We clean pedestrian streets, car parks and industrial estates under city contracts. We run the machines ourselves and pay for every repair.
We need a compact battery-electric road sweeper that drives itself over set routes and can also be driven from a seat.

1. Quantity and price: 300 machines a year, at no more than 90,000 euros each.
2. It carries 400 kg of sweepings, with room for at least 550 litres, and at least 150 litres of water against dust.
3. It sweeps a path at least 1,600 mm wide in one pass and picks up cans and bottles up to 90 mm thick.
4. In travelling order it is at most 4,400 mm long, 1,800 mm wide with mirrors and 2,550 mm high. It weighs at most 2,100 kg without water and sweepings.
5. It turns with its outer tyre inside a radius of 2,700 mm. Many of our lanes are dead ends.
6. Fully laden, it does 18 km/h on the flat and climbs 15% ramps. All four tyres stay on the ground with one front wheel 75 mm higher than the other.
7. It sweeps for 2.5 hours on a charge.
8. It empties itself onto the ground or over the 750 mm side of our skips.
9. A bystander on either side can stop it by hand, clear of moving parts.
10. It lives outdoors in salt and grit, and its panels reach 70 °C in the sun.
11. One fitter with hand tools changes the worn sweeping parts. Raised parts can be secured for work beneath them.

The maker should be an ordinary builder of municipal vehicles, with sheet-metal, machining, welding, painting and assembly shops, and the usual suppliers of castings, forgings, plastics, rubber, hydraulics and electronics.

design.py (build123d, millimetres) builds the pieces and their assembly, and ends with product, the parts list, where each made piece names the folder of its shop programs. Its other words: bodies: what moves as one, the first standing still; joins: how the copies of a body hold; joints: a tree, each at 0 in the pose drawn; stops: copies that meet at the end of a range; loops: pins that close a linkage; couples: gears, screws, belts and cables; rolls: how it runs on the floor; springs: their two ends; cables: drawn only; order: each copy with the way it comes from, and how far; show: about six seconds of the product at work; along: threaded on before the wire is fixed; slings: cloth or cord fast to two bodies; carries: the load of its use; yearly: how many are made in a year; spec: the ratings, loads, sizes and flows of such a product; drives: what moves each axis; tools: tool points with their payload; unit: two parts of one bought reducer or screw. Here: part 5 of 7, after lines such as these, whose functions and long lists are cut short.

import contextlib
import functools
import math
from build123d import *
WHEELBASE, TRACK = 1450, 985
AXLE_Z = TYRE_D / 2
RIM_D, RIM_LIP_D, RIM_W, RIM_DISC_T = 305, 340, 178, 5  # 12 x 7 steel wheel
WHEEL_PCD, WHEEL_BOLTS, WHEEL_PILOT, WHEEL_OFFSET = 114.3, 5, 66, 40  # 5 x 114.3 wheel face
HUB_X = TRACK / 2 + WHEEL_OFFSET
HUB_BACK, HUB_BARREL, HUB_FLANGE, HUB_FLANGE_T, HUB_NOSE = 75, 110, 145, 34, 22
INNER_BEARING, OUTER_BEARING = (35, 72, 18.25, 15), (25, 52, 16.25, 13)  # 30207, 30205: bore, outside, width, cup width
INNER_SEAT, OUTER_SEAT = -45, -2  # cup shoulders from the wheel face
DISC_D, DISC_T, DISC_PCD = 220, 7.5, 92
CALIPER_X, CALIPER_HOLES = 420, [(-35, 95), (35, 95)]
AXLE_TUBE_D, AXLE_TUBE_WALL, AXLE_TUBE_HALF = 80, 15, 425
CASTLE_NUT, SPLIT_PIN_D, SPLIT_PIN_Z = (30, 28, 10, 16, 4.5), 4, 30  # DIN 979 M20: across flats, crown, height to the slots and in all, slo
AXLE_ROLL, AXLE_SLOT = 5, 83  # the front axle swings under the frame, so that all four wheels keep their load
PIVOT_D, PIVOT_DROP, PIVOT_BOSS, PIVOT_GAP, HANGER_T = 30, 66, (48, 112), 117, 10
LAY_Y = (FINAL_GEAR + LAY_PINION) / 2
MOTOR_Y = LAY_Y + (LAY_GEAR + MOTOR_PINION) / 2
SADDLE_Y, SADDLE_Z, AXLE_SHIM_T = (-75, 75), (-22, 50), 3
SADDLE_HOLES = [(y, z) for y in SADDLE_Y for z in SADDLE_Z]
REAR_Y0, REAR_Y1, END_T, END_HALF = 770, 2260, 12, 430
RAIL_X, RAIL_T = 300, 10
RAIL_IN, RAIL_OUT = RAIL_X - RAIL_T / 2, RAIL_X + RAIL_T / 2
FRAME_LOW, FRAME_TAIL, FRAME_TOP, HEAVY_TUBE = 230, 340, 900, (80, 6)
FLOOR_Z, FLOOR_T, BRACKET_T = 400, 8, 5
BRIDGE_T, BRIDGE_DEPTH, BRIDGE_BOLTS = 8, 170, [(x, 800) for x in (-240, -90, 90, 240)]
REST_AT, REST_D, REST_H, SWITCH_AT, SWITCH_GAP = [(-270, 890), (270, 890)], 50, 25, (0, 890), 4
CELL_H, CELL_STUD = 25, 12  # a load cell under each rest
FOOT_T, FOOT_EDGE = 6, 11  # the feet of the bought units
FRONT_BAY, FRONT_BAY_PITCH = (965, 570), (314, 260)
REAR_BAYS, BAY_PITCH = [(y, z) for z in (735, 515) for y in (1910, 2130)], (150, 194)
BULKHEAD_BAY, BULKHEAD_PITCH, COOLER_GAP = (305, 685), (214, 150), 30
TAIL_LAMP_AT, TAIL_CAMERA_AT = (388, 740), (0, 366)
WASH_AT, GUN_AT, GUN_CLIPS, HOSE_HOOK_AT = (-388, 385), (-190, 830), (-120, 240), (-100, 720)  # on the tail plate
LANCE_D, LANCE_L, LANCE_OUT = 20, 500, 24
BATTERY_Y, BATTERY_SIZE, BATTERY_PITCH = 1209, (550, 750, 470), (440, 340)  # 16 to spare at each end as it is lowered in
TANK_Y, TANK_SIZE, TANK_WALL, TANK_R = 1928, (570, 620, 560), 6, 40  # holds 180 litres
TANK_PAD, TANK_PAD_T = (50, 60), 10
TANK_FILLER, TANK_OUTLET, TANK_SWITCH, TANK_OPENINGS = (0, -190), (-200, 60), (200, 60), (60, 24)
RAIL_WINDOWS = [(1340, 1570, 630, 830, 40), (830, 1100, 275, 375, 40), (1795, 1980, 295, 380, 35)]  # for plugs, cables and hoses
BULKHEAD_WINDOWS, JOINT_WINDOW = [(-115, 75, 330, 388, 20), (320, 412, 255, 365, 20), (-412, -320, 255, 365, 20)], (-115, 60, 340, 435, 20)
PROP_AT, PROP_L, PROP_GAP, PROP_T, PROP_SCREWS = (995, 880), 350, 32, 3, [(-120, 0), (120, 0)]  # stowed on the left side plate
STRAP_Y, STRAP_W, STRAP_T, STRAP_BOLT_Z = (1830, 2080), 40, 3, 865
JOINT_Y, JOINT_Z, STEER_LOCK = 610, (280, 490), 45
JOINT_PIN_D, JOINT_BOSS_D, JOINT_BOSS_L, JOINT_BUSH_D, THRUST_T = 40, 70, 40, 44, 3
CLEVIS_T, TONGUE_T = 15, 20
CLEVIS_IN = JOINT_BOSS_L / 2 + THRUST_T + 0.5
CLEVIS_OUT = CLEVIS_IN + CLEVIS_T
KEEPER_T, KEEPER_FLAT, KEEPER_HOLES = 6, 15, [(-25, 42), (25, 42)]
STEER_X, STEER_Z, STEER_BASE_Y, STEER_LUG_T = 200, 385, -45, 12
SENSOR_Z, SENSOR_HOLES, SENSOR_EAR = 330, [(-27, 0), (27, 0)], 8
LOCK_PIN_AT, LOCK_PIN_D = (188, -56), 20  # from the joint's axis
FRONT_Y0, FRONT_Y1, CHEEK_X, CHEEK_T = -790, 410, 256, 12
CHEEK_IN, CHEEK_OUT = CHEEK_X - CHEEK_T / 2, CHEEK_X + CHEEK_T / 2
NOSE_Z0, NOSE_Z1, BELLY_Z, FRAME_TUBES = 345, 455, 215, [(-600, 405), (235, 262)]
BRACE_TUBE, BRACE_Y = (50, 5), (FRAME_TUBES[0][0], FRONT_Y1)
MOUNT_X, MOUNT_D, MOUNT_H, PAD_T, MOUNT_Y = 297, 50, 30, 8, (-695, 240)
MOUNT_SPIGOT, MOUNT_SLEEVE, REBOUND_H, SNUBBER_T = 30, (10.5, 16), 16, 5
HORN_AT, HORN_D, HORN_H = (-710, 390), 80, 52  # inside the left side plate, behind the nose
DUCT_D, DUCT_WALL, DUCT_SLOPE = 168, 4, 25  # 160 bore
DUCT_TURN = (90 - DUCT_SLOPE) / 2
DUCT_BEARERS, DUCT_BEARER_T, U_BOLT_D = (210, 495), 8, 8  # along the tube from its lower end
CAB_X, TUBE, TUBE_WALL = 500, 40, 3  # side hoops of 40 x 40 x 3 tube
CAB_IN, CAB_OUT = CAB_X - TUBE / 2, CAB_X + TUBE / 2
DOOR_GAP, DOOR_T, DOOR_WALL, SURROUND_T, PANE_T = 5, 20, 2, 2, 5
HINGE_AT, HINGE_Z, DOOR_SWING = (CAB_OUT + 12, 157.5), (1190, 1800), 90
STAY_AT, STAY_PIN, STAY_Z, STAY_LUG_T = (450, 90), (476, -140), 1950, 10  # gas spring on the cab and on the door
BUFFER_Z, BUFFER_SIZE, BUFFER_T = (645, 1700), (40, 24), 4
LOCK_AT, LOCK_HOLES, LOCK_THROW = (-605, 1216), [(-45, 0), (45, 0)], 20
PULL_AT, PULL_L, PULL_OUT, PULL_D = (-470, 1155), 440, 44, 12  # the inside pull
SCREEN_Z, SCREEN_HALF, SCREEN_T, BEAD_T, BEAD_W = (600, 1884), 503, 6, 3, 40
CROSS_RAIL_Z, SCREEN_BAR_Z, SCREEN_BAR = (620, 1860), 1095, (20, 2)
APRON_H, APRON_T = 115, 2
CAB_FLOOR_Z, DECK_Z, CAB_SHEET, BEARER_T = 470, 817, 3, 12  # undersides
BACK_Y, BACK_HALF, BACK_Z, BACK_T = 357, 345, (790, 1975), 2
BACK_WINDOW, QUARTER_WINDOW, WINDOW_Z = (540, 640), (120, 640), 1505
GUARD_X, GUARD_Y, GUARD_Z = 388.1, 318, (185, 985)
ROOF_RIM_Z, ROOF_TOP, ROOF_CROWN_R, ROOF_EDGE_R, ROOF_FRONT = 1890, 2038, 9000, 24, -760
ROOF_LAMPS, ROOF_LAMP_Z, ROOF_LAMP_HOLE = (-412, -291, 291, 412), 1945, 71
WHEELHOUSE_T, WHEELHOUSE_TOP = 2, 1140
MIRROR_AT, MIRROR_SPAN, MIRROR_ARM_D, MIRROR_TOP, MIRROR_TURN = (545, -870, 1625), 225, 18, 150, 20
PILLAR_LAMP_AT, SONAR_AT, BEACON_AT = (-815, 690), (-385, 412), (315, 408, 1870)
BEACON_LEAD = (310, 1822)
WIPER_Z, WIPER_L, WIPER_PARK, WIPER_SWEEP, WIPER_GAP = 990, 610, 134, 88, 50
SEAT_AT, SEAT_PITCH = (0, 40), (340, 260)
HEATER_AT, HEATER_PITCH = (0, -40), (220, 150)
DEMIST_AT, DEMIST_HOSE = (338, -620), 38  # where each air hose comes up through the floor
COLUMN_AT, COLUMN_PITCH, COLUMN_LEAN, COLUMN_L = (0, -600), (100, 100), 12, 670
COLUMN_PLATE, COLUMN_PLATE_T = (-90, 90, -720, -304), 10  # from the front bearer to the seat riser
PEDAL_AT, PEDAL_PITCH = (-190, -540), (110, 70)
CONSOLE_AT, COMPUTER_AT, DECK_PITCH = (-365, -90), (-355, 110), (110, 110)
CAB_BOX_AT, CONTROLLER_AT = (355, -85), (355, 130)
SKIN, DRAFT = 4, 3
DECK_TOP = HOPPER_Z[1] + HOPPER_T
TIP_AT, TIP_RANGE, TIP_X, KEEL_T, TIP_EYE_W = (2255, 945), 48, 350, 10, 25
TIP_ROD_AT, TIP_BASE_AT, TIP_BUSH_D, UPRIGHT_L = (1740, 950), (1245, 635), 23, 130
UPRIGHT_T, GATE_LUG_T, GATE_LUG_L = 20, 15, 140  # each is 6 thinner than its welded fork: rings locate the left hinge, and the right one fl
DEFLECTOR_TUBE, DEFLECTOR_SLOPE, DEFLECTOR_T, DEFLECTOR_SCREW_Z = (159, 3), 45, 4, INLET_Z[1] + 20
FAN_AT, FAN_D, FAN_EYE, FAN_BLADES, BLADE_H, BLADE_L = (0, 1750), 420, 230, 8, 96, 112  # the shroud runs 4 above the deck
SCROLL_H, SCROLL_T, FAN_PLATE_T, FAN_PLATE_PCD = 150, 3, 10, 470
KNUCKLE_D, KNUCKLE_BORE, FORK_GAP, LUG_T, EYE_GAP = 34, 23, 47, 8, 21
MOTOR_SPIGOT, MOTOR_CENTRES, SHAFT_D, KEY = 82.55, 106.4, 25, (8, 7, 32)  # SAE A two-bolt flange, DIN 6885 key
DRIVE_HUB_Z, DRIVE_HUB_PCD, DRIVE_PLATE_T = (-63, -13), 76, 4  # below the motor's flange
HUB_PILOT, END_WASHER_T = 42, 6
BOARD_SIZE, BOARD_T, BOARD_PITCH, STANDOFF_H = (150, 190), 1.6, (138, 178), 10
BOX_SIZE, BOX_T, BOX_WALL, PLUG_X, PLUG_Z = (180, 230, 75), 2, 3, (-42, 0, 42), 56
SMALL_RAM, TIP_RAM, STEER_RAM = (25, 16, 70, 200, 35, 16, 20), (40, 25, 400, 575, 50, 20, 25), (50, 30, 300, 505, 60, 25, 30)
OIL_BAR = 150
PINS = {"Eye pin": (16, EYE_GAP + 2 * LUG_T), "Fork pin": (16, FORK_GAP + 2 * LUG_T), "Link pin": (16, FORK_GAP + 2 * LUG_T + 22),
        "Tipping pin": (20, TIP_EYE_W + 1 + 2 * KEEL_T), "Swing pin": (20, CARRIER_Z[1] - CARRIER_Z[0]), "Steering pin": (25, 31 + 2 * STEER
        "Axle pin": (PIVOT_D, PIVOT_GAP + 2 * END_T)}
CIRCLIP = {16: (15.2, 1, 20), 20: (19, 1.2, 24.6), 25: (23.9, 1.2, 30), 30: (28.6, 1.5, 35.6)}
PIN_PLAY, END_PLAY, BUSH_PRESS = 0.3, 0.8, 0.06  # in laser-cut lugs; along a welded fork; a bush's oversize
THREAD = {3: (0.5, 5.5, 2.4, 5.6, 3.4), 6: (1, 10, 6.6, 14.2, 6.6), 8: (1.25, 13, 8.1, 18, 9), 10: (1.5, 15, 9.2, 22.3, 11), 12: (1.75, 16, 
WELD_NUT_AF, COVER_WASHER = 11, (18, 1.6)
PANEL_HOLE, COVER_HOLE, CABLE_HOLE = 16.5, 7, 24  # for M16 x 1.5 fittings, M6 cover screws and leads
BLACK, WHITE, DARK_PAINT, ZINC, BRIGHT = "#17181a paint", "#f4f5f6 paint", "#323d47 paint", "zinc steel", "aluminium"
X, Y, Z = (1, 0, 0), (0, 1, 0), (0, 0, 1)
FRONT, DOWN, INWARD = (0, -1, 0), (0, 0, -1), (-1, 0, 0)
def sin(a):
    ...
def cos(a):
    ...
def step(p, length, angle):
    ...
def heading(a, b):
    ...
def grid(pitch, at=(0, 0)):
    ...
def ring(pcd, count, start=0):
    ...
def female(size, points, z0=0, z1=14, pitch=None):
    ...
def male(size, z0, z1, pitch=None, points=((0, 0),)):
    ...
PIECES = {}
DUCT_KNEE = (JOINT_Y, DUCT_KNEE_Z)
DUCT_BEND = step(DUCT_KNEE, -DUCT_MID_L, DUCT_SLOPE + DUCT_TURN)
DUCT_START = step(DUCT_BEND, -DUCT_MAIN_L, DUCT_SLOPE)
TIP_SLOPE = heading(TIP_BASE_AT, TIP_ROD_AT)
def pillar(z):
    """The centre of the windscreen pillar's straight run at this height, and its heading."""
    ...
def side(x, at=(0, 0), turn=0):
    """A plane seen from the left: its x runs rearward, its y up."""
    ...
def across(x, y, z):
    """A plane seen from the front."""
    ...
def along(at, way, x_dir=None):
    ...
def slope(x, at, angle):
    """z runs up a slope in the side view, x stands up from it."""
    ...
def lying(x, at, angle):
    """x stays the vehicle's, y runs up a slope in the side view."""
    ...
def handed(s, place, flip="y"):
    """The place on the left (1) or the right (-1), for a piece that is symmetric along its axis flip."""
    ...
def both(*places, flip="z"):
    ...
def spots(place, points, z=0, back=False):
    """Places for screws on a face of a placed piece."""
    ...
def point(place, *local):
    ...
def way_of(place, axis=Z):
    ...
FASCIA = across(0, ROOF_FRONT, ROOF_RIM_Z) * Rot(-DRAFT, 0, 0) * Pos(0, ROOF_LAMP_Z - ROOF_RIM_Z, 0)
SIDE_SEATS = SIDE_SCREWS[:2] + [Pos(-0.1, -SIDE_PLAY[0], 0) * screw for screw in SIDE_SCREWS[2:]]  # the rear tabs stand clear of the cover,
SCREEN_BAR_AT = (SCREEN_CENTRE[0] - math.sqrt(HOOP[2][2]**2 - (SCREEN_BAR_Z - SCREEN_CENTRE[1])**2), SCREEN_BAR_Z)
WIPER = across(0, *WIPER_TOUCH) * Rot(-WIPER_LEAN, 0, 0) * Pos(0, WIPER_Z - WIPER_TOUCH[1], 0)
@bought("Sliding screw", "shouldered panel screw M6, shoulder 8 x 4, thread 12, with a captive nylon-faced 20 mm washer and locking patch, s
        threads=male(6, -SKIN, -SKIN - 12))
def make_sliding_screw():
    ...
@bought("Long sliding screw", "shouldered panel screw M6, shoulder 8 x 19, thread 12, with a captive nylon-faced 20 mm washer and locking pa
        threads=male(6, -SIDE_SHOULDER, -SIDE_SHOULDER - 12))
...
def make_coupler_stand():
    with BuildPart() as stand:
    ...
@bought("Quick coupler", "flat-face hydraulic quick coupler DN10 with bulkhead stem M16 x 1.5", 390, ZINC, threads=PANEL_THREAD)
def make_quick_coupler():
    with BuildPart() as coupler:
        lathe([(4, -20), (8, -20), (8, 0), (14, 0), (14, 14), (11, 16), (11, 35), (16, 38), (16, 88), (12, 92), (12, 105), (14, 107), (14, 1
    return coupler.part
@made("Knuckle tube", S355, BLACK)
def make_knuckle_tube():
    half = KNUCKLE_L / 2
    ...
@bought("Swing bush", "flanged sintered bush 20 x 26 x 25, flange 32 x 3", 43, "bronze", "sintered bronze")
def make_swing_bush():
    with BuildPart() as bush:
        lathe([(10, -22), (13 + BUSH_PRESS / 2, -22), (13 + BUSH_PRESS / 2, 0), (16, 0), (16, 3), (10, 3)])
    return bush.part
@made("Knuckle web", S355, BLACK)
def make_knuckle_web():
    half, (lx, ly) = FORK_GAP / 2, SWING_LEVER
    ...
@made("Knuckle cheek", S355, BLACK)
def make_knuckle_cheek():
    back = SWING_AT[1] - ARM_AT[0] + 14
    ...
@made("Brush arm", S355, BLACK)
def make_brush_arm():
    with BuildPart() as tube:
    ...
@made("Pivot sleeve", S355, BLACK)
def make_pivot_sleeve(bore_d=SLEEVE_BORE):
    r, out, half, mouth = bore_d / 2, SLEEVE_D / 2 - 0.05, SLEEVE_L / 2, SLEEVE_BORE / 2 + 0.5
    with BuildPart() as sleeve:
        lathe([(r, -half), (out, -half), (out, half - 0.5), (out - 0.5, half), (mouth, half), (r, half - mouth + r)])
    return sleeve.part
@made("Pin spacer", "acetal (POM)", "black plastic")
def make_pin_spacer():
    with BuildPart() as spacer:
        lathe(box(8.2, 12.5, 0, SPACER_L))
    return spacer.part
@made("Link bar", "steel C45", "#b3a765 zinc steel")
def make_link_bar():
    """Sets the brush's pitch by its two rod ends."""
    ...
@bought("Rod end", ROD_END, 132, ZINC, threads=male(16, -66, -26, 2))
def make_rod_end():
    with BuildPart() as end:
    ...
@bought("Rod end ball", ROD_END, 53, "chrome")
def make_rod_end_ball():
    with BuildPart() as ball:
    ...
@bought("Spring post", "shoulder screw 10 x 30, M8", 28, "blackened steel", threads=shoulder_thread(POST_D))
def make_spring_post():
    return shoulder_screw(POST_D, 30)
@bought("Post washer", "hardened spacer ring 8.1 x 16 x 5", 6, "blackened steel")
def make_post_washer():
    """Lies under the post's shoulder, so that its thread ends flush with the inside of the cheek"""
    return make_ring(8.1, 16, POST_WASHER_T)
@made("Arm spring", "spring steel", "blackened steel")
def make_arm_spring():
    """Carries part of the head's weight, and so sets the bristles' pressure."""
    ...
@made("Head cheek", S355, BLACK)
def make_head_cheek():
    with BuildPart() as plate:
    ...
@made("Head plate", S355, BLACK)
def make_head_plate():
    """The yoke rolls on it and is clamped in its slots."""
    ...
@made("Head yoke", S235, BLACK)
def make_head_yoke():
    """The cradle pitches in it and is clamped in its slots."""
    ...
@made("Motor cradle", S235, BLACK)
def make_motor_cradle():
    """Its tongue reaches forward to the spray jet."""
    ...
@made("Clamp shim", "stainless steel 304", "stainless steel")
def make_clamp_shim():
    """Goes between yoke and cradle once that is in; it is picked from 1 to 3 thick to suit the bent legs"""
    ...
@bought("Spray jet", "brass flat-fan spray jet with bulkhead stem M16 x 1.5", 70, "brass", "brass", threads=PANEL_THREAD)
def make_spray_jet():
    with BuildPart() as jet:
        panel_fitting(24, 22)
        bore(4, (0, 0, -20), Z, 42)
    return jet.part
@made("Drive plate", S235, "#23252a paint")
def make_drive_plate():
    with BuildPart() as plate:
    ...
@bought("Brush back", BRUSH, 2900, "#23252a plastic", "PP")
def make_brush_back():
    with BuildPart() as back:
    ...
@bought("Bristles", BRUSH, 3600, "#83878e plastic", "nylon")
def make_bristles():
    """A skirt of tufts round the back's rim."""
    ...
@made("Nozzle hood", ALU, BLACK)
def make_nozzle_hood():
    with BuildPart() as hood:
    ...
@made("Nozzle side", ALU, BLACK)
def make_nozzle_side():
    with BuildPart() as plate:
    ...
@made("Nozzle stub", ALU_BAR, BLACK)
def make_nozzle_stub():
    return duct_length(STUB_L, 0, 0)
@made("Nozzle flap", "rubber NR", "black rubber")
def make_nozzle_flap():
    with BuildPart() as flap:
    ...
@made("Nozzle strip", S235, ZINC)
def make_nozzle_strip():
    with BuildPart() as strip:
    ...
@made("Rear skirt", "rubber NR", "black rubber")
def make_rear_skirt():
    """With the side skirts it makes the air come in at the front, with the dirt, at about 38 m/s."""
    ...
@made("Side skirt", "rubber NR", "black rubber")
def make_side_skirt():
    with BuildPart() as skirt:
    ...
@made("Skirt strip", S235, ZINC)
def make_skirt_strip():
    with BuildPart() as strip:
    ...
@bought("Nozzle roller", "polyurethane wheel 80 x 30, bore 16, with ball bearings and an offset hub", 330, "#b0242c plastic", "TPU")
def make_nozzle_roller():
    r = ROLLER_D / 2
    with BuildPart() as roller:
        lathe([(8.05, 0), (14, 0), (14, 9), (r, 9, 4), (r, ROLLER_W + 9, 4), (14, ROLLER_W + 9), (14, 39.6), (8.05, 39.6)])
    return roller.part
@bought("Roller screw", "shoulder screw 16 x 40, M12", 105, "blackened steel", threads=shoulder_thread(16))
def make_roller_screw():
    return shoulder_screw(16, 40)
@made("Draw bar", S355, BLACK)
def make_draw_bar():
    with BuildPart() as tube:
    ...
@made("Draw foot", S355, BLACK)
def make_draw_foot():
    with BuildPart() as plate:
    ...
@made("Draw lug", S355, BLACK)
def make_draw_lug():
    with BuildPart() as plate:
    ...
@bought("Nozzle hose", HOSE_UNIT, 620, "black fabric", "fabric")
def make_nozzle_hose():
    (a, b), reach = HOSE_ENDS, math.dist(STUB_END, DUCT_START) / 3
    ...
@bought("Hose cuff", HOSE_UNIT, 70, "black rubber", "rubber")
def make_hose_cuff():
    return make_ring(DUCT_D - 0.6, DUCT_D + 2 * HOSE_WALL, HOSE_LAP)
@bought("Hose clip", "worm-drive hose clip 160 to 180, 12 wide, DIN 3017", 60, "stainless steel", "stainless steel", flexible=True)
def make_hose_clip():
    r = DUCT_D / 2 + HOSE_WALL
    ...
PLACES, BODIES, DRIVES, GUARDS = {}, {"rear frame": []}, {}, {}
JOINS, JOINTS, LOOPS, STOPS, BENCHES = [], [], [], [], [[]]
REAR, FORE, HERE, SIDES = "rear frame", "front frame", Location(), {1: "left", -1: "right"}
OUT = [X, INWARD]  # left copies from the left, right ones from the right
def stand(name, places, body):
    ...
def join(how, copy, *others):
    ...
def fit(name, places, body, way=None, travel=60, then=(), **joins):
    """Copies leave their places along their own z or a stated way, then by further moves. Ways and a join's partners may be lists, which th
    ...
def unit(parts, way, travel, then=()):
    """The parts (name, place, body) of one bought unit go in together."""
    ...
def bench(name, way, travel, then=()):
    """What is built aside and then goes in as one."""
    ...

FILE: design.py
def standard(name, what, **more):
    PIECES[name] = {"bought": what, **more}
    return name


def bolts(d, length, places, body, travel=None, then=()):
    name = standard(f"Flange bolt M{d}x{length}", f"hex flange bolt M{d} x {length}, class 8.8, zinc plated, DIN 6921, with locking patch", finish=ZINC, material="steel",
                    grams=round(0.006 * d * d * (length + 3.1 * d)), threads=male(d, -2 * THREAD[d][0], -length))
    return fit(name, places, body, None, travel or length + 2, then)


def nuts(d, places, body, then=()):
    name = standard(f"Flange nut M{d}", f"serrated flange nut M{d}, class 8, zinc plated, DIN 6923", finish=ZINC, material="steel", grams=round(0.015 * d**3), threads=female(d, [(0, 0)], 0, d))
    return fit(name, places, body, None, 2 * d + 4, then)


def screws(length, places, body, then=()):
    return fit(standard(f"Button screw M6x{length}", f"ISO7380 M6x{length}", finish="blackened steel"), places, body, None, length + 2, then)


def cover_screws(length, places, body):
    name = standard(f"Cover screw M6x{length}", f"button head screw M6 x {length} with a captive 18 mm washer, stainless A2, black", finish="blackened steel", material="stainless steel",
                    grams=4 + length // 5, threads=male(6, -2, -length))
    return fit(name, places, body, None, length + 2)


def edge_guards(plate, windows, wall, body):
    for u0, u1, v0, v1, r in windows:
        name = standard(f"Edge guard {u1 - u0}x{v1 - v0}", f"push-on rubber edge guard for {wall} mm plate, cut to length", finish="black rubber", material="rubber EPDM", grams=(u1 - u0 + v1 - v0) // 12)
        GUARDS[name] = (u1 - u0, v1 - v0, r, wall)
        BENCHES[-1].append({"put": stand(name, plate * Pos((u0 + u1) / 2, (v0 + v1) / 2), body), "in_place": "wound"})  # pushed on round the edge


def grommets(d, wall, places, body, seat):
    name = standard(f"Grommet {d}x{wall}", f"rubber grommet for a {d} hole in a {wall} mm wall, with a membrane that the leads pierce", finish="black rubber", material="rubber EPDM", grams=d // 10)
    GUARDS[name] = (d, d, d / 2, wall)
    fit(name, places, body, travel=wall + 4, snap=seat)


def stemmed(name, places, wall, body):
    """A fitting whose M16 stem passes a wall, and its nut."""
    fit(name, places, body, travel=30)
    fit(standard("Panel nut", "ISO4035 M16x1.5"), [p for place in places for p in spots(place, [(0, 0)], -wall, True)], body, travel=22 - wall)


def mounted(name, place, pitch, wall, body, length=20, travel=30):
    """A unit with a tapped base, bolted from the far side of a wall."""
    copy = fit(name, place, body, travel=travel)
    bolts(8, length, spots(place, grid(pitch), -wall, True), body)
    return copy


def footed(name, place, pitch, body=REAR):
    """A unit on feet, bolted from its own side into the tapped frame."""
    fit(name, place, body, travel=30)
    bolts(8, 16, spots(place, grid(pitch), FOOT_T), body)


def bushes(d, outside, length, places, body, seats, name=None):
    name = standard(name or f"Bush {d}", f"wrapped composite bush {d} x {outside} x {length}", finish="bronze", material="steel, bronze, PTFE", grams=round(0.006 * (outside**2 - d * d) * length))
    return fit(name, [place * Pos(0, 0, -length) for place in places], body, travel=length + 2, press=seats)


def pinned(name, middle, body, then=()):
    """The pin's grip lies evenly about this place, its head toward +z."""
    d, grip = PINS[name]
    groove, t, _ = CIRCLIP[d]
    copy = fit(name, middle * Pos(0, 0, grip / 2), body, None, grip + 7, then)
    ring_name = standard(f"Circlip {d}", f"circlip DIN 471 for a {d} shaft, {t} thick", finish="blackened steel", material="spring steel", grams=round(d * t / 18, 1))
    fit(ring_name, middle * Pos(0, 0, -grip / 2 - END_PLAY - 0.05) * Rot(180, 0, 0), body, None, 5, then, snap=copy)
    return copy


def hinge(name, on, at, axis, span=None, moves=None, **more):
    JOINTS.append({"name": name, "type": "hinge", "on": on, "moves": moves or name, "at": list(at), "axis": list(axis), **({"range": list(span)} if span else {}), **more})


def drive(joint, by, rated, peak, speed, brake=False):
    DRIVES[joint] = {"joint": joint, "by": by, "rated": round(rated), "peak": round(peak), "speed": speed, "brake": brake}


def ram(joint, kind, size, base, tip, axis, comes, speed, pushes=False, name=None, pivot=None, ends=()):
    """A cylinder from (body, point) to (body, point); ends are the joint's angles at which its piston stops. Its peak is at the relief valve's pressure, on the rod's side unless it only pushes.
    Its holding valve is the joint's brake; a lift cylinder has none, and the block's seat valves hold it only while it is raised."""
    bore_d, rod_d, stroke, closed = size[:4]
    name, line = name or joint, Vector(tip[1]) - Vector(base[1])
    place, out = along(base[1], line.cross(Vector(axis)), line), line.length - closed
    by = unit([(f"{kind} cylinder barrel", place, f"{name} barrel"), (f"{kind} cylinder rod", place * Pos(out, 0, 0), f"{name} rod")], *comes)
    hinge(f"{name} barrel", *base, axis)
    JOINTS.append({"name": f"{name} rod", "type": "slide", "on": f"{name} barrel", "moves": f"{name} rod", "at": list(tip[1]), "axis": list(line.normalized()), "range": [-out, stroke - out]})
    LOOPS.append({"between": [f"{name} rod", tip[0]], "at": list(tip[1]), "axis": list(axis)})
    STOPS.extend({"joint": joint, "at": angle, "between": by} for angle in ends)
    pivot = pivot or next(j["at"] for j in JOINTS if j["name"] == joint)
    lever = abs((Vector(base[1]) - Vector(pivot)).cross(line.normalized()).dot(Vector(axis))) / 1000
    torque = OIL_BAR / 10 * math.pi / 4 * (bore_d**2 - (0 if pushes else rod_d**2)) * lever
    if joint in DRIVES:
        torque += DRIVES[joint]["peak"]  # a pair of cylinders is listed by its second one
    drive(joint, by, 0.8 * torque, torque, speed, True)


def facing(s, x, at=(0, 0)):
    """A plane on side s that looks outward; its y is up."""
    return along((s * x, *at), (s, 0, 0), (0, s, 0))


def keyed_hub(motor, body):
    """Key, hub and end washer on an oil motor's shaft."""
    fit("Shaft key", motor * along((SHAFT_D / 2 - 4, 0, KEY_Z), X, Z), body, travel=8)
    hub = fit("Drive hub", motor, body, way_of(motor, DOWN))
    end = motor * Pos(0, 0, DRIVE_HUB_Z[0] - DRIVE_PLATE_T) * Rot(180, 0, 0)
    fit("End washer", end * Pos(0, 0, END_WASHER_T / 2), body, travel=10)
    bolts(8, 25, spots(end, [(0, 0)], END_WASHER_T), body)
    return hub


def hub_bolts(motor, body):
    bolts(8, 16, spots(motor, ring(DRIVE_HUB_PCD, 4, 45), DRIVE_HUB_Z[0] - DRIVE_PLATE_T, True), body)


def road_wheel(place, body):
    centre = place * Pos(0, 0, -WHEEL_OFFSET)
    _, tyre = unit([("Rim", centre, body), ("Tyre", centre, body)], way_of(place), 260)
    bolts(12, 25, spots(place, ring(WHEEL_PCD, WHEEL_BOLTS), RIM_DISC_T), body)
    return [body, tyre]


def board_case(place, body, length):
    with bench(f"{body} board case", way_of(place), 40):
        fit("Board case", place, body)
        board = place * Pos(0, 0, BOARD_Z)
        fit("Driver board", board, body)
        fit(standard("Board screw", "ISO7045 M3x6"), spots(board, grid(BOARD_PITCH), BOARD_T), body, travel=8)
        fit("Board lid", place * Pos(0, 0, BOX_SIZE[2] + BOX_T / 2), body)
        screws(12, spots(place, BOX_LID_SCREWS, BOX_SIZE[2] + BOX_T), body)
    bolts(8, length, spots(place, grid(BULKHEAD_PITCH), FOOT_T), body)


# ---- Rear frame, drive axle and what it carries
BULKHEAD, TAIL = across(0, REAR_Y0, 0), along((0, REAR_Y1, 0), Y, INWARD)
JOINT_PINS = [Pos(0, JOINT_Y, JOINT_Z[0]) * Rot(0, 180, 0), Pos(0, JOINT_Y, JOINT_Z[1])]
TIP_PAIR = (TIP_EYE_W + 1 + KEEL_T) / 2
STEER_PAIR = (PINS["Steering pin"][1] - STEER_LUG_T) / 2
AXLE_AT = Pos(0, WHEELBASE, AXLE_Z)
TRACTION = along((-30, WHEELBASE + MOTOR_Y, AXLE_Z), INWARD, Y)
TANK = Pos(0, TANK_Y, FLOOR_Z + TANK_SIZE[2] / 2)
BAY_UNITS = {1: ("Motor controller", "Motor controller", "Power box", "Converter"), -1: ("Main valve block", "Spray pump", "Wash pump", "Service battery")}


def build_rear_frame():
    floor = fit("Rear floor", Pos(0, 0, FLOOR_Z - FLOOR_T / 2), REAR)
    rails = fit("Rear side plate", both(side(RAIL_X)), REAR, OUT, weld=floor)
    bulkhead = fit("Bulkhead", BULKHEAD * Pos(0, 0, -END_T / 2), REAR, weld=(floor, *rails))
    tail = fit("Tail plate", TAIL * Pos(0, 0, -END_T / 2), REAR, weld=(floor, *rails))
    tank_z, tank_front = TANK.position.Z, TANK_Y - TANK_SIZE[1] / 2 - TANK_PAD_T
    wall = fit("Tank wall", across(0, tank_front - LUG_T / 2, tank_z), REAR, Z, 320, weld=tuple(rails))
    fit("Top tie", Pos(0, 0, FRAME_TOP - END_T / 2), REAR, weld=(bulkhead, *rails))  # welded from below, so that the duct bridge lies flat
    for seats, plate in ((SIDE_SEATS[:2], bulkhead), (SIDE_SEATS[2:], tail)):
        fit("Side tab", both(*[seat * Pos(0, 0, -SKIN - LUG_T / 2) for seat in seats]), REAR, OUT, weld=plate)
    fit("Joint clevis", [Pos(0, JOINT_Y, z + s * (CLEVIS_IN + CLEVIS_T / 2)) for z in JOINT_Z for s in (1, -1)], REAR, FRONT, weld=bulkhead)
    fit("Steering arm", [Pos(STEER_X, JOINT_Y, STEER_Z + s * STEER_PAIR) for s in (1, -1)], REAR, FRONT, weld=bulkhead)
    for s, rail in zip(SIDES, rails):
        stub = fit("Tipping stub", handed(s, side(RAIL_OUT, step(TIP_BASE_AT, -72, TIP_SLOPE), TIP_SLOPE)), REAR, weld=rail)
        fit("Tipping lug", [side(s * TIP_X + k * TIP_PAIR, TIP_BASE_AT, TIP_SLOPE + 90) for k in (1, -1)], REAR, (0, cos(TIP_SLOPE), sin(TIP_SLOPE)), weld=stub)
    gussets = fit("Hinge gusset", both(Pos(0, 0, FRAME_TOP - END_T / 2)), REAR, Z, weld=[(rail, tail) for rail in rails])
    uprights = fit("Hinge upright", both(side(TIP_X, TIP_AT)), REAR, Z, weld=[(gusset, tail) for gusset in gussets])
    fit("Wheel housing", [facing(s, RAIL_OUT, (WHEELBASE, AXLE_Z)) for s in SIDES], REAR, weld=rails)
    fit("Lock lug", Pos(-LOCK_PIN_AT[0], JOINT_Y + LOCK_PIN_AT[1], JOINT_Z[1] + (TONGUE_T + END_T) / 2 + 3), REAR, FRONT, weld=bulkhead)
    fit("Hose hook", side(HOSE_HOOK_AT[0], (REAR_Y1, HOSE_HOOK_AT[1])), REAR, Y, weld=tail)

    bushes(20, TIP_BUSH_D, UPRIGHT_T, [facing(s, TIP_X + UPRIGHT_T / 2, TIP_AT) for s in SIDES], REAR, uprights)
    edge_guards(BULKHEAD * Pos(0, 0, -END_T / 2), BULKHEAD_WINDOWS, END_T, REAR)
    for s in SIDES:
        edge_guards(side(s * RAIL_X), RAIL_WINDOWS, RAIL_T, REAR)
    pads = {plate: [facing(-s, -RAIL_IN, (y, tank_z)) for y, _ in REAR_BAYS[:2]] for s, plate in zip(SIDES, rails)}
    pads[wall], pads[tail] = ([along((s * 100, y, tank_z), way, X) for s in SIDES] for y, way in ((tank_front, Y), (REAR_Y1 - END_T, FRONT)))
    for plate, places in pads.items():
        fit("Tank pad", [place * Pos(0, 0, TANK_PAD_T / 2) for place in places], REAR, glue=plate)

    with bench("drive axle", DOWN, 300):
        ends = [facing(s, HUB_X, (WHEELBASE, AXLE_Z)) for s in SIDES]
        unit([("Axle housing", AXLE_AT, REAR), *[("Half shaft", end, f"{name} rear wheel") for end, name in zip(ends, SIDES.values())], ("Differential", AXLE_AT, "differential"),
              ("Layshaft", AXLE_AT * Pos(0, LAY_Y, 0), "layshaft"), ("Input pinion", AXLE_AT * Pos(0, MOTOR_Y, 0), "traction rotor")], Z, 100)
        motor = unit([("Traction motor", TRACTION, REAR), ("Traction rotor", TRACTION, "traction rotor")], INWARD, 35)
        bolts(10, 25, spots(TRACTION, ring(210, 4, 45), 12), REAR)
    for s, name in SIDES.items():
        fit("Axle shim", [side(s * (SADDLE_X + AXLE_SHIM_T / 2), (WHEELBASE + y, AXLE_Z)) for y in SADDLE_Y], REAR, DOWN, 130)
        bolts(12, 30, spots(facing(s, RAIL_OUT, (WHEELBASE, AXLE_Z)), SADDLE_HOLES), REAR)
        hinge(f"{name} rear wheel", REAR, (s * HUB_X, WHEELBASE, AXLE_Z), X)
    for name, y in (("differential", 0), ("layshaft", LAY_Y), ("traction rotor", MOTOR_Y)):
        hinge(name, REAR, (0, WHEELBASE + y, AXLE_Z), X)
    drive("differential", motor, 38 * 22, 65 * 22, 1140, True)  # laden, it climbs 10 % at its rated torque

    footed("Oil cooler", BULKHEAD * Pos(-BULKHEAD_BAY[0], BULKHEAD_BAY[1]), BULKHEAD_PITCH)
    board_case(BULKHEAD * Pos(*BULKHEAD_BAY), REAR, 16)
    for s in SIDES:
        lamp = TAIL * Pos(s * TAIL_LAMP_AT[0], TAIL_LAMP_AT[1])
        fit("Tail lamp", lamp, REAR)
        screws(20, spots(lamp, [(0, -70), (0, 70)], -END_T, True), REAR)
    stemmed("Camera", [TAIL * Pos(*TAIL_CAMERA_AT)], END_T, REAR)
    stemmed("Wash coupling", [TAIL * Pos(-WASH_AT[0], WASH_AT[1])], END_T, REAR)
    seats = [(-x, GUN_AT[1]) for x in GUN_CLIPS]
    clips = fit("Gun clip", spots(TAIL, seats), REAR)
    screws(16, spots(TAIL, seats, 6), REAR)
    fit("Wash gun", Pos(GUN_AT[0], REAR_Y1 + LANCE_OUT, GUN_AT[1]), REAR, Y, clamp=tuple(clips))
    for s, names in BAY_UNITS.items():
        footed("Pump set" if s > 0 else "Oil tank", facing(s, RAIL_OUT, FRONT_BAY), FRONT_BAY_PITCH)
        for name, bay in zip(names, REAR_BAYS):
            footed(name, facing(s, RAIL_OUT, bay), BAY_PITCH)
    fit("Battery pack", Pos(0, BATTERY_Y, FLOOR_Z), REAR, Z, 560)
    bolts(10, 20, spots(Pos(0, BATTERY_Y, FLOOR_Z), grid(BATTERY_PITCH), -FLOOR_T, True), REAR)
    with bench("tank", Z, 560):
        tank = fit("Water tank", TANK, REAR)
        fit("Filler cap", TANK * Pos(*TANK_FILLER, TANK_SIZE[2] / 2), REAR, press=tank)
        for name, at in (("Tank outlet", TANK_OUTLET), ("Level switch", TANK_SWITCH)):
            fit(name, spots(TANK, [at], -TANK_SIZE[2] / 2, True), REAR, travel=65, press=tank)
    fit("Tank strap", [across(0, y, STRAP_BOLT_Z) for y in STRAP_Y], REAR, Z, 130)
    fit("Hopper prop", side(RAIL_OUT, PROP_AT), REAR, Z, 90)
    fit("Thumb screw", spots(side(RAIL_OUT, PROP_AT), PROP_SCREWS, PROP_T), REAR, travel=14)
    bolts(8, 16, [facing(s, RAIL_OUT + STRAP_T, (y, STRAP_BOLT_Z)) for s in SIDES for y in STRAP_Y], REAR)


# ---- Front frame, suction line and articulation
DUCT = slope(0, DUCT_START, DUCT_SLOPE)
MOUNT_TOPS = (CAB_FLOOR_Z - BEARER_T, DECK_Z - BEARER_T)
BEAM = "front axle"


def build_front_axle(cheeks):
    pivot = across(0, 0, AXLE_Z - PIVOT_DROP)
    fit("Axle bearer", [pivot * Pos(0, 0, s * (PIVOT_GAP + END_T) / 2) for s in SIDES], FORE, DOWN, 130, weld=tuple(cheeks))
    with bench(BEAM, DOWN, 220):
        tube = fit("Axle tube", side(-AXLE_TUBE_HALF, (0, AXLE_Z)), BEAM)
        hangers = fit("Axle hanger", [pivot * Pos(0, 0, s * (AXLE_TUBE_D + HANGER_T) / 2) for s in SIDES], BEAM, [FRONT, Y], weld=tube)
        boss = fit("Axle boss", pivot, BEAM, travel=PIVOT_BOSS[1], weld=tuple(hangers))
        fit("Caliper plate", both(side(CALIPER_X - END_T / 2, (0, AXLE_Z))), BEAM, OUT, weld=tube)
        fit("Spindle", [facing(s, HUB_X, (0, AXLE_Z)) for s in SIDES], BEAM, travel=90, weld=tube)
        fit("Axle bush", [pivot * Rot(turn, 0, 0) * Pos(0, 0, PIVOT_BOSS[1] / 2) for turn in (0, 180)], BEAM, travel=30, press=boss)
    pinned("Axle pin", pivot, FORE)
    hinge(BEAM, FORE, point(pivot), Y, (-AXLE_ROLL, AXLE_ROLL), holds_by="load")  # the road sets it
    STOPS.extend({"joint": BEAM, "at": -s * AXLE_ROLL, "between": [tube, cheek]} for s, cheek in zip(SIDES, cheeks))


def build_front_frame():
    base, tip = (STEER_X, STEER_BASE_Y, STEER_Z), (STEER_X, JOINT_Y, STEER_Z)
    hinge("steering", REAR, (0, JOINT_Y, JOINT_Z[0]), Z, (-STEER_LOCK, STEER_LOCK), FORE)
    with bench("front frame", FRONT, 300):
        plate = fit("Joint plate", across(0, FRONT_Y1 - END_T / 2, 0), FORE)
        cheeks = fit("Front side plate", both(side(CHEEK_X)), FORE, OUT, weld=plate)
        fit("Nose plate", across(0, FRONT_Y0 + END_T / 2, 0), FORE, weld=tuple(cheeks))
        fit("Frame tube", [side(-CHEEK_IN, at) for at in FRAME_TUBES], FORE, DOWN, 220, weld=tuple(cheeks))
        tongues = fit("Joint tongue", [Pos(0, JOINT_Y, z) for z in JOINT_Z], FORE, Y, weld=plate)
        bosses = fit("Joint boss", [Pos(0, JOINT_Y, z) for z in JOINT_Z], FORE, weld=tongues)
        fit("Sensor arm", Pos(0, JOINT_Y, SENSOR_Z), FORE, Y, weld=plate)
        fit("Steering anchor", [Pos(STEER_X, STEER_BASE_Y, STEER_Z + s * STEER_PAIR) for s in SIDES], FORE, INWARD, weld=cheeks[0])
        fit("Steering brace", along((CHEEK_OUT + BRACE_TUBE[0] / 2, BRACE_Y[0], STEER_Z), Y, X), FORE, X, weld=cheeks[0])
        for y, top in zip(MOUNT_Y, MOUNT_TOPS):
            fit("Mount pad", both(Pos(MOUNT_X, y, top - MOUNT_H - PAD_T / 2)), FORE, OUT, weld=cheeks)
        saddles = [DUCT * Pos(0, 0, z) * Rot(0, 90, 0) * Rot(0, 0, 90) for z in DUCT_BEARERS]
        fit("Duct bearer", [p * Pos(0, 0, (DUCT_D + DUCT_BEARER_T) / 2) for p in saddles], FORE, travel=220, weld=tuple(cheeks))
        build_front_axle(cheeks)
        bushes(JOINT_PIN_D, JOINT_BUSH_D, JOINT_BOSS_L, [Pos(0, JOINT_Y, z) * Rot(turn, 0, 0) * Pos(0, 0, JOINT_BOSS_L / 2) for z, turn in zip(JOINT_Z, (180, 0))], FORE, bosses)
        sensor = Pos(0, JOINT_Y, SENSOR_Z + LUG_T / 2)
        fit("Angle sensor", sensor, FORE, travel=20)
        screws(16, spots(sensor, SENSOR_HOLES, SENSOR_EAR), FORE)
        fit("Horn", along((CHEEK_IN, *HORN_AT), INWARD, Y), FORE, travel=30)
        bolts(8, 20, [facing(1, CHEEK_OUT, HORN_AT)], FORE)
        edge_guards(across(0, FRONT_Y1 - END_T / 2, 0), [JOINT_WINDOW], END_T, FORE)
        with bench("suction line", way_of(DUCT), 750):
            main = fit("Suction tube", DUCT, FORE)
            knee = fit("Suction knee", slope(0, DUCT_BEND, DUCT_SLOPE + DUCT_TURN), FORE, weld=main)
            fit("Suction spigot", slope(0, DUCT_KNEE, 90), FORE, weld=knee)
        for saddle, travel in zip(saddles, (230, 125)):
            fit("U-bolt", saddle, FORE, way_of(saddle, DOWN), travel, [[0, 0, -500]])
        nuts(8, [p for saddle in saddles for p in spots(saddle, U_BOLT_LEGS, DUCT_D / 2 + DUCT_BEARER_T)], FORE)
        ram("steering", "Steering", STEER_RAM, (FORE, base), (REAR, tip), DOWN, (Y, 500), 30)
        pinned("Steering pin", Pos(*base), FORE, [[0, -100, 0]])
    for place in JOINT_PINS:
        fit("Thrust washer", [place * Pos(0, 0, s * (JOINT_BOSS_L + THRUST_T) / 2) for s in SIDES], REAR, X, 150)
        if place is JOINT_PINS[0]:
            with bench("lower pin", DOWN, 2 * CLEVIS_OUT + 10):
                fit("Joint pin", place, REAR)
                fit("Sensor magnet", spots(place, [(0, 0)], -CLEVIS_OUT, True), REAR, travel=12)
        else:
            fit("Joint pin", place, REAR, travel=2 * CLEVIS_OUT + 2)
        fit("Keeper plate", place * Pos(0, 0, CLEVIS_OUT + KEEPER_T / 2), REAR, Y, 25)
        bolts(8, 20, spots(place, KEEPER_HOLES, CLEVIS_OUT + KEEPER_T), REAR)
    pinned("Steering pin", Pos(*tip), REAR)
    fit("Lock pin", Pos(LOCK_PIN_AT[0], JOINT_Y + LOCK_PIN_AT[1], JOINT_Z[1] + TONGUE_T / 2), FORE, travel=70, rests=tongues[1])

    bridge = Pos(0, 0, FRAME_TOP + BRIDGE_T)
    with bench("duct bridge", Z, 80):
        plate = fit("Duct bridge", bridge * Pos(0, 0, -BRIDGE_T / 2), REAR)
        fit("Duct seal", bridge * Pos(0, JOINT_Y, 0), REAR, glue=plate)
        fit("Load cell", [bridge * Pos(*at) * Rot(0, 0, 180 * (at[0] > 0)) for at in REST_AT], REAR)
        bolts(10, 20, spots(bridge, REST_AT, -BRIDGE_T, True), REAR)
        fit("Hopper rest", spots(bridge, REST_AT, CELL_H), REAR)
        stemmed("Hopper switch", spots(bridge, [SWITCH_AT]), BRIDGE_T, REAR)
    bolts(10, 20, spots(bridge, BRIDGE_BOLTS), REAR)

    for s, name in SIDES.items():
        body, end = f"{name} front wheel", facing(s, HUB_X, (0, AXLE_Z))
        inner, outer, back = end * Pos(0, 0, INNER_SEAT) * Rot(180, 0, 0), end * Pos(0, 0, OUTER_SEAT), end * Pos(0, 0, -HUB_BACK)
        with bench(f"{name} hub", (s, 0, 0), 140):
            hub = fit("Front hub", end, body)
            cup_copy, _ = unit([("Inner bearing cup", inner, body), ("Inner bearing cone", inner, BEAM)], (-s, 0, 0), 40)
            join("press", cup_copy, hub)
            fit("Hub seal", back, body, (-s, 0, 0), 20, press=hub)
            fit("Brake disc", back * Pos(0, 0, -DISC_T / 2), body, (-s, 0, 0))
            bolts(8, 20, spots(back, ring(DISC_PCD, WHEEL_BOLTS, 36), -DISC_T, True), body)
        cup_copy, _ = unit([("Outer bearing cup", outer, body), ("Outer bearing cone", outer, BEAM)], (s, 0, 0), 50)
        join("press", cup_copy, hub)
        fit(standard("Spindle washer", "ISO7089 M20"), outer * Pos(0, 0, OUTER_BEARING[2]), BEAM, travel=30)
        fit("Spindle nut", outer * Pos(0, 0, OUTER_BEARING[2] + 3), BEAM, travel=30)
        fit("Split pin", end * along((0, 0, SPLIT_PIN_Z), Y, X), BEAM, travel=40)
        fit("Hub cap", end * Pos(0, 0, HUB_NOSE), body, travel=30, press=hub)
        caliper = facing(s, CALIPER_X, (0, AXLE_Z))
        fit("Brake caliper", caliper, BEAM, Z)
        bolts(10, 25, spots(caliper, CALIPER_HOLES, -END_T, True), BEAM)
        hinge(body, BEAM, point(end), X)
    for y, top in zip(MOUNT_Y, MOUNT_TOPS):
        for pad in both(Pos(MOUNT_X, y, top - MOUNT_H), flip="x"):
            unit([("Rubber mount", pad, FORE), ("Mount sleeve", pad * Pos(0, 0, MOUNT_H - MOUNT_SLEEVE_L), FORE)], Z, 60)


# ---- Cab
DECK, CAB_FLOOR = Pos(0, 0, DECK_Z + CAB_SHEET), Pos(0, 0, CAB_FLOOR_Z + CAB_SHEET)
COLUMN_FOOT = CAB_FLOOR * Pos(*COLUMN_AT, COLUMN_PLATE_T)
LIDAR, ANTENNA = FASCIA * LOW_SHELF, FASCIA * HIGH_SHELF
SURROUND_X = CAB_OUT - DOOR_T


def door_stops(s, x):
    """Beside the windscreen pillar, their y toward it."""
    return [side(s * x, *pillar(z)) * Pos(0, -TUBE / 2) for z in BUFFER_Z]


def hang_door(s, hoop, post):
    name, plane = f"{SIDES[s]} door", side(s * (CAB_OUT - DOOR_T / 2))
    stops = fit("Door stop", door_stops(s, SURROUND_X - BUFFER_T - BRACKET_T / 2), FORE, Y, weld=hoop)
    fit("Stay anchor", handed(s, Pos(*STAY_AT, STAY_Z + STAY_LUG_T / 2), "z"), FORE, FRONT, weld=post)
    with bench(name, (s, 0, 0), 120):
        sheet = fit("Door surround", side(s * (SURROUND_X - SURROUND_T / 2)), name)
        bow = fit("Door bow", plane, name, (s, 0, 0), weld=sheet)
        stile = fit("Door post", plane, name, (s, 0, 0), weld=(sheet, bow))
        fit("Stay lug", Pos(s * STAY_PIN[0], STAY_PIN[1], STAY_Z + STAY_LUG_T / 2) * Rot(0, 0, -90 * s), name, (-s, 0, 0), weld=bow)
        fit("Door pull", along((s * (SURROUND_X - SURROUND_T), *PULL_AT), (0, 0, s), Y), name, (-s, 0, 0), weld=sheet)
    for z in HINGE_Z:
        knuckle, hand = handed(s, Pos(*HINGE_AT, z - 20), "x"), "Door" if s > 0 else "Right"  # the eye stands on the fixed half's shoulder
        fixed, eye = unit([(f"{hand} hinge pin", knuckle, FORE), (f"{hand} hinge eye", knuckle, name)], (s, 0, 0), 30)
        join("weld", fixed, post)
        join("weld", eye, stile)
    hinge(name, FORE, (s * HINGE_AT[0], HINGE_AT[1], HINGE_Z[0]), (0, 0, s), (0, DOOR_SWING), after={f"{name} bolt": LOCK_THROW}, holds_by="hand")  # its gas spring swings it open and holds it there
    return sheet, bow, stile, stops


def trim_door(s, sheet, bow, stile, stops):
    name, lock = f"{SIDES[s]} door", handed(s, along((SURROUND_X - SURROUND_T, *LOCK_AT), INWARD, Y))
    fit("Door buffer", door_stops(s, SURROUND_X - BUFFER_T / 2), FORE, (0, 1, 0), 4, [[0, 0, 60]], glue=stops)
    seal, = stand("Door seal", side(s * (CAB_OUT - DOOR_T / 2)), name)
    BENCHES[-1].append({"put": [seal], "in_place": "wound"})  # laid round the open door's edge off the roll
    join("glue", seal, bow, stile)
    fit("Door pane", side(s * (SURROUND_X + PANE_T / 2)), name, (s, 0, 0), glue=sheet)
    fit("Door handle", handed(s, side(SURROUND_X + PANE_T, LOCK_AT)), name)
    unit([("Door lock", lock, name), ("Door bolt", lock, f"{name} bolt")], (-s, 0, 0), 40, [[0, 150, 0]])
    screws(25, spots(lock, LOCK_HOLES, 8), name, [[-s * 60, 0, 0]])
    JOINTS.append({"name": f"{name} bolt", "type": "slide", "on": name, "moves": f"{name} bolt", "at": point(lock), "axis": list(Y), "range": [0, LOCK_THROW]})

    base, tip = (Vector(s * x, y, STAY_Z - 5) for x, y in (STAY_AT, STAY_PIN))
    stay, tube, piston = along(base, Z, tip - base), f"{name} stay", f"{name} stay rod"
    ends = unit([("Gas spring tube", stay, tube), ("Gas spring rod", stay * Pos(STAY_SHUT - STAY_OPEN, 0, 0), piston)], DOWN, 40, [[-s * 200, 0, -100]])
    for end, body in ((base, FORE), (tip, name)):
        fit("Stay screw", along(end + (0, 0, 5), DOWN), body, None, 22, [[-s * 200, 0, -100]])
    hinge(tube, FORE, base, Z)
    JOINTS.append({"name": piston, "type": "slide", "on": tube, "moves": piston, "at": list(tip), "axis": list(way_of(stay, X)), "range": [STAY_OPEN - 160 - STAY_SHUT, STAY_OPEN - STAY_SHUT]})
    LOOPS.append({"between": [piston, name], "at": list(tip), "axis": list(Z)})
    STOPS.append({"joint": name, "at": DOOR_SWING, "between": ends})  # shut, it rests on its rubber buffers


def build_mirror(s):
    clamp = facing(s, CAB_OUT + BRACKET_T, MIRROR_AT[1:])
    arm = handed(s, across(*MIRROR_AT), "z")
    head = handed(s, across(*MIRROR_AT) * Pos(MIRROR_SPAN, 0, 0) * Rot(0, MIRROR_TURN, 0), "x")
    fit("Mirror clamp", clamp, FORE)
    screws(12, spots(clamp, MIRROR_HOLES, -BRACKET_T, True), FORE)
    fit("Mirror arm", arm, FORE, Z, 80)
    fit(f"{SIDES[s].capitalize()} mirror", head, FORE, DOWN, 160)
    fit(standard("Set screw", "ISO4026 M8x12"), [clamp * Pos(0, 0, 20 + MIRROR_ARM_D / 2 + 12), head * Pos(0, 0, MIRROR_ARM_D / 2 + 12)], FORE, travel=14)

def build_cab():
    with bench("cab", Z, 420):
        floor = fit("Cab floor", HERE, FORE)
        fit("Cab bearer", [Pos(0, y, top + BEARER_T / 2) for y, top in zip(MOUNT_Y, MOUNT_TOPS)], FORE, DOWN, weld=floor)
        fit("Column plate", CAB_FLOOR * Pos(0, 0, COLUMN_PLATE_T / 2), FORE, weld=floor)
        hoops = fit("Cab hoop", both(side(CAB_X)), FORE, OUT, weld=floor)
        posts = fit("Cab post", both(side(CAB_X)), FORE, OUT, weld=[(hoop, floor) for hoop in hoops])
        rails = fit("Cross rail", [side(-CAB_IN, *pillar(z)) for z in CROSS_RAIL_Z], FORE, FRONT, weld=tuple(hoops))
        fit("Screen bar", side(-CAB_IN, SCREEN_BAR_AT), FORE, FRONT, weld=tuple(hoops))
        fit("Front apron", lying(0, FLOOR_LINE[0], heading(FLOOR_LINE[1], FLOOR_LINE[0])) * Pos(0, 0, (CAB_SHEET + APRON_T) / 2), FORE, weld=floor)
        back = fit("Cab back", HERE, FORE, Y, 200, weld=(floor, *posts))
        fit("Wheelhouse side", both(side(CAB_IN - WHEELHOUSE_T / 2)), FORE, OUT[::-1], weld=[(floor, post) for post in posts])
        fit("Sensor stay", FASCIA, FORE, Y, weld=rails[1])
        guards = fit("Mud guard", both(across(0, GUARD_Y, 0)), FORE, OUT, weld=back)
        fit("Guard top", both(Pos(0, 0, GUARD_Z[1] + CAB_SHEET / 2)), FORE, OUT, weld=guards)
        fit("Mirror bracket", both(side(CAB_OUT + BRACKET_T / 2, MIRROR_AT[1:])), FORE, OUT, weld=hoops)
        fit("Lamp bracket", both(side(CAB_OUT + BRACKET_T / 2, PILLAR_LAMP_AT)), FORE, OUT, weld=hoops)
        fit("Sonar tab", both(side(CAB_OUT - 8, SONAR_AT)), FORE, DOWN, weld=hoops)
        shelf = fit("Beacon bracket", Pos(*BEACON_AT) * Rot(0, 0, 180), FORE, Y, weld=back)
        fit("Beacon gusset", side(BEACON_AT[0] + 20, (BACK_Y + BACK_T / 2, BEACON_AT[2] - LUG_T / 2)), FORE, Y, weld=(back, shelf))
        doors = [hang_door(*sides) for sides in zip(SIDES, hoops, posts)]
        grommets(FLOOR_HOLE, CAB_SHEET, spots(CAB_FLOOR, FLOOR_CABLE_HOLES, -CAB_SHEET / 2) + spots(DECK, [DECK_CABLE_HOLE], -CAB_SHEET / 2), FORE, floor)
        grommets(CABLE_HOLE, BACK_T, [across(BEACON_LEAD[0], BACK_Y, BEACON_LEAD[1])], FORE, back)
        mounted("Heater", DECK * Pos(*HEATER_AT, -CAB_SHEET) * Rot(0, 180, 0), HEATER_PITCH, CAB_SHEET, FORE, length=16)
        for name, at, pitch in (("Driving computer", COMPUTER_AT, DECK_PITCH), ("Vehicle controller", CONTROLLER_AT, DECK_PITCH), ("Console", CONSOLE_AT, DECK_PITCH), ("Seat", SEAT_AT, SEAT_PITCH)):
            mounted(name, DECK * Pos(*at), pitch, CAB_SHEET, FORE, length=16)
        board_case(DECK * Pos(*CAB_BOX_AT), FORE, 20)
        nuts(8, spots(DECK, grid(BULKHEAD_PITCH, CAB_BOX_AT), -CAB_SHEET, True), FORE)
        mounted("Pedal unit", CAB_FLOOR * Pos(*PEDAL_AT), PEDAL_PITCH, CAB_SHEET, FORE, length=16, travel=60)
        unit([("Steering column", COLUMN_FOOT, FORE), ("Steering wheel", COLUMN_FOOT * COLUMN_TOP, "steering wheel")], Z, 110, [[0, 150, 0]])
        bolts(8, 25, spots(COLUMN_FOOT, grid(COLUMN_PITCH), -CAB_SHEET - COLUMN_PLATE_T, True), FORE)
    hinge("steering wheel", FORE, point(COLUMN_FOOT * COLUMN_TOP), way_of(COLUMN_TOP), holds_by="hand")
    for deck, points in zip((CAB_FLOOR, DECK), CAB_MOUNTS):
        bolts(10, 90, spots(deck, points), FORE, then=[[0, 100, 0], [0, 0, 100]] if deck is CAB_FLOOR else [[0, 0, 100]])
        sleeve_end = -CAB_SHEET - BEARER_T - MOUNT_SLEEVE_L
        for x, y in points:
            outward = [[math.copysign(400, x), 0, 0]] if deck is DECK else []  # over the front wheel
            fit("Rebound cushion", spots(deck, [(x, y)], sleeve_end + REBOUND_H, True), FORE, travel=40, then=outward)
            fit("Snubbing washer", spots(deck, [(x, y)], sleeve_end, True), FORE, travel=24, then=outward)
            nuts(10, spots(deck, [(x, y)], sleeve_end - SNUBBER_T, True), FORE, outward)

    for s, post, guard, door in zip(SIDES, posts, guards, doors):
        trim_door(s, *door)
        front = fit("Arch bead", side(s * (CAB_OUT + BEAD_T / 2)), FORE, (s, 0, 0), glue=post)
        rear = fit("Guard bead", handed(s, Pos(CAB_OUT + BEAD_T, 0, sum(GUARD_BEAD_Z) / 2), "z"), FORE, (s, 0, 0), glue=guard)
        fit(f"{SIDES[s].capitalize()} wheel arch", handed(s, side(CAB_OUT + BEAD_T), "x"), FORE, glue=(front, rear))
        lamp = handed(s, side(CAB_OUT + BRACKET_T, PILLAR_LAMP_AT))
        fit("Pillar lamp", lamp, FORE)
        screws(16, spots(lamp, PILLAR_LAMP_HOLES, -BRACKET_T, True), FORE)
        stemmed("Sonar", [facing(s, CAB_OUT - 8 + BRACKET_T / 2, SONAR_AT)], BRACKET_T, FORE)
        build_mirror(s)
    for place, size in BACK_PANES:
        fit("Back pane" if size == BACK_WINDOW else "Quarter pane", place, FORE, travel=30, glue=back)
    rail, lean = pillar(CROSS_RAIL_Z[1])
    filler = lying(0, step(rail, TUBE / 2, lean), lean - 90)
    fit("Visor filler", filler, FORE, way_of(filler, FRONT), 100, glue=rails[1])
    fit("Demister", [lying(s * DEMIST_AT[0], *pillar(CROSS_RAIL_Z[0])) * Pos(0, 0, -TUBE / 2) * Rot(0, 180, 0) for s in SIDES], FORE, travel=15, then=[[0, 0, 150]], glue=rails[0])
    bead = fit("Windscreen bead", HERE, FORE, FRONT, 40, glue=(*hoops, *rails))
    glass = fit("Windscreen", HERE, FORE, FRONT, 40, glue=bead)
    arms = [WIPER * Pos(*p) * Rot(0, 0, WIPER_PARK) for p in WIPER_PIVOTS]
    by = unit([("Wiper drive", WIPER, FORE), ("Wiper arm", arms[0], "wiper"), ("Wiper arm", arms[1], "wiper idler"), ("Wiper blade", WIPER * Pos(*WIPER_TIP), "wiper blade")], way_of(WIPER), 60)
    join("glue", by[0], glass)
    hinge("wiper", FORE, point(arms[0]), way_of(WIPER, DOWN), (0, WIPER_SWEEP))
    hinge("wiper idler", FORE, point(arms[1]), way_of(WIPER, DOWN))
    hinge("wiper blade", "wiper", point(arms[0], WIPER_L, 0, 0), way_of(WIPER, DOWN))
    LOOPS.append({"between": ["wiper blade", "wiper idler"], "at": point(arms[1], WIPER_L, 0, 0), "axis": way_of(WIPER, DOWN)})
    drive("wiper", by[:2], 4, 20, 120, True)  # its worm holds it

    beads = [fit(f"{name.capitalize()} roof bead", HERE, FORE, Z, glue=hoop) for name, hoop in zip(SIDES.values(), hoops)]
    with bench("roof", Z, 160):
        roof = fit("Roof", Pos(0, 0, ROOF_RIM_Z), FORE)
        fit("Roof lamp", [FASCIA * Pos(x, 0) for x in ROOF_LAMPS[::3]], FORE)
        fit("Roof spot", [FASCIA * Pos(x, 0) for x in ROOF_LAMPS[1:3]], FORE)
        fit("Lamp ring", spots(FASCIA, [(x, 0) for x in ROOF_LAMPS], -SKIN, True), FORE, travel=45)
    join("glue", roof, *beads)
    fit("Sensor bracket", FASCIA, FORE)
    screws(20, spots(FASCIA, ROOF_SENSOR_HOLES, 3), FORE)
    nuts(6, spots(FASCIA, ROOF_SENSOR_HOLES, -SKIN - CAB_SHEET, True), FORE)
    grommets(CABLE_HOLE, SKIN + 3, [FASCIA * Pos(0, 0, (3 - SKIN) / 2)], FORE, roof)
    stemmed("Antenna", [ANTENNA], 3, FORE)
    fit("Lidar", LIDAR, FORE, FRONT, 120)
    bolts(6, 12, spots(LIDAR, LIDAR_HOLES, -3, True), FORE)
    beacon = Pos(*BEACON_AT) * Pos(0, 0, LUG_T / 2)
    unit([("Beacon stalk", beacon, FORE), ("Beacon dome", beacon, FORE)], Z, 30)
    fit("Panel nut", spots(beacon, [(0, 0)], -LUG_T, True), FORE, travel=20)


# ---- Hopper, fan and gate
SCROLL_FOOT = Pos(*FAN_AT, DECK_TOP)
FAN = SCROLL_FOOT * Pos(0, 0, SCROLL_H + 2 * FAN_PLATE_T)


def build_fan():
    with bench("fan", Z, 180):
        fit("Fan plate", FAN * Pos(0, 0, -FAN_PLATE_T / 2), "hopper")
        by = unit([("Fan motor", FAN, "hopper"), ("Fan motor shaft", FAN, "fan")], Z, 70)
        bolts(10, 25, spots(FAN, MOTOR_BOLTS, 12), "hopper")
        keyed_hub(FAN, "fan")
        under = FAN * Pos(0, 0, DRIVE_HUB_Z[0] - DRIVE_PLATE_T)
        with bench("impeller", DOWN, 40):
            back = fit("Impeller back", under * Pos(0, 0, DRIVE_PLATE_T / 2), "fan")
            blades = fit("Impeller blade", [under * blade * Pos(0, 0, -BLADE_H) * Rot(90, 0, 0) for blade in BLADES], "fan", DOWN, weld=back)
            fit("Impeller shroud", under * Pos(0, 0, -BLADE_H - SCROLL_T / 2), "fan", DOWN, weld=tuple(blades))
        hub_bolts(FAN, "fan")
    bolts(8, 20, spots(FAN, ring(FAN_PLATE_PCD, 6)), "hopper")
    hinge("fan", "hopper", point(FAN), DOWN)
    drive("fan", by, 10, 11, 18000)  # 5 cm3 at 140 and 150 bar


def build_deflector():
    place, seats = Pos(0, JOINT_Y, DEFLECTOR_Z) * Rot(0, 0, 90), [facing(s, DUCT_D / 2, (JOINT_Y, DEFLECTOR_SCREW_Z)) for s in SIDES]
    inside = math.sqrt((DEFLECTOR_TUBE[0] / 2 - DEFLECTOR_TUBE[1])**2 - (WELD_NUT_AF / 2 / cos(30))**2)  # a nut's corners touch the bore
    with bench("deflector", Z, 250):
        tube = fit("Deflector tube", place, "hopper")
        fit("Deflector", place * Rot(0, -DEFLECTOR_SLOPE, 0), "hopper", DOWN, weld=tube)
        fit("Weld nut", [p for seat in seats for p in spots(seat, [(0, 0)], inside - DUCT_D / 2, True)], "hopper", travel=20, then=[[0, 0, 100]], weld=tube)
    screws(16, seats, "hopper")
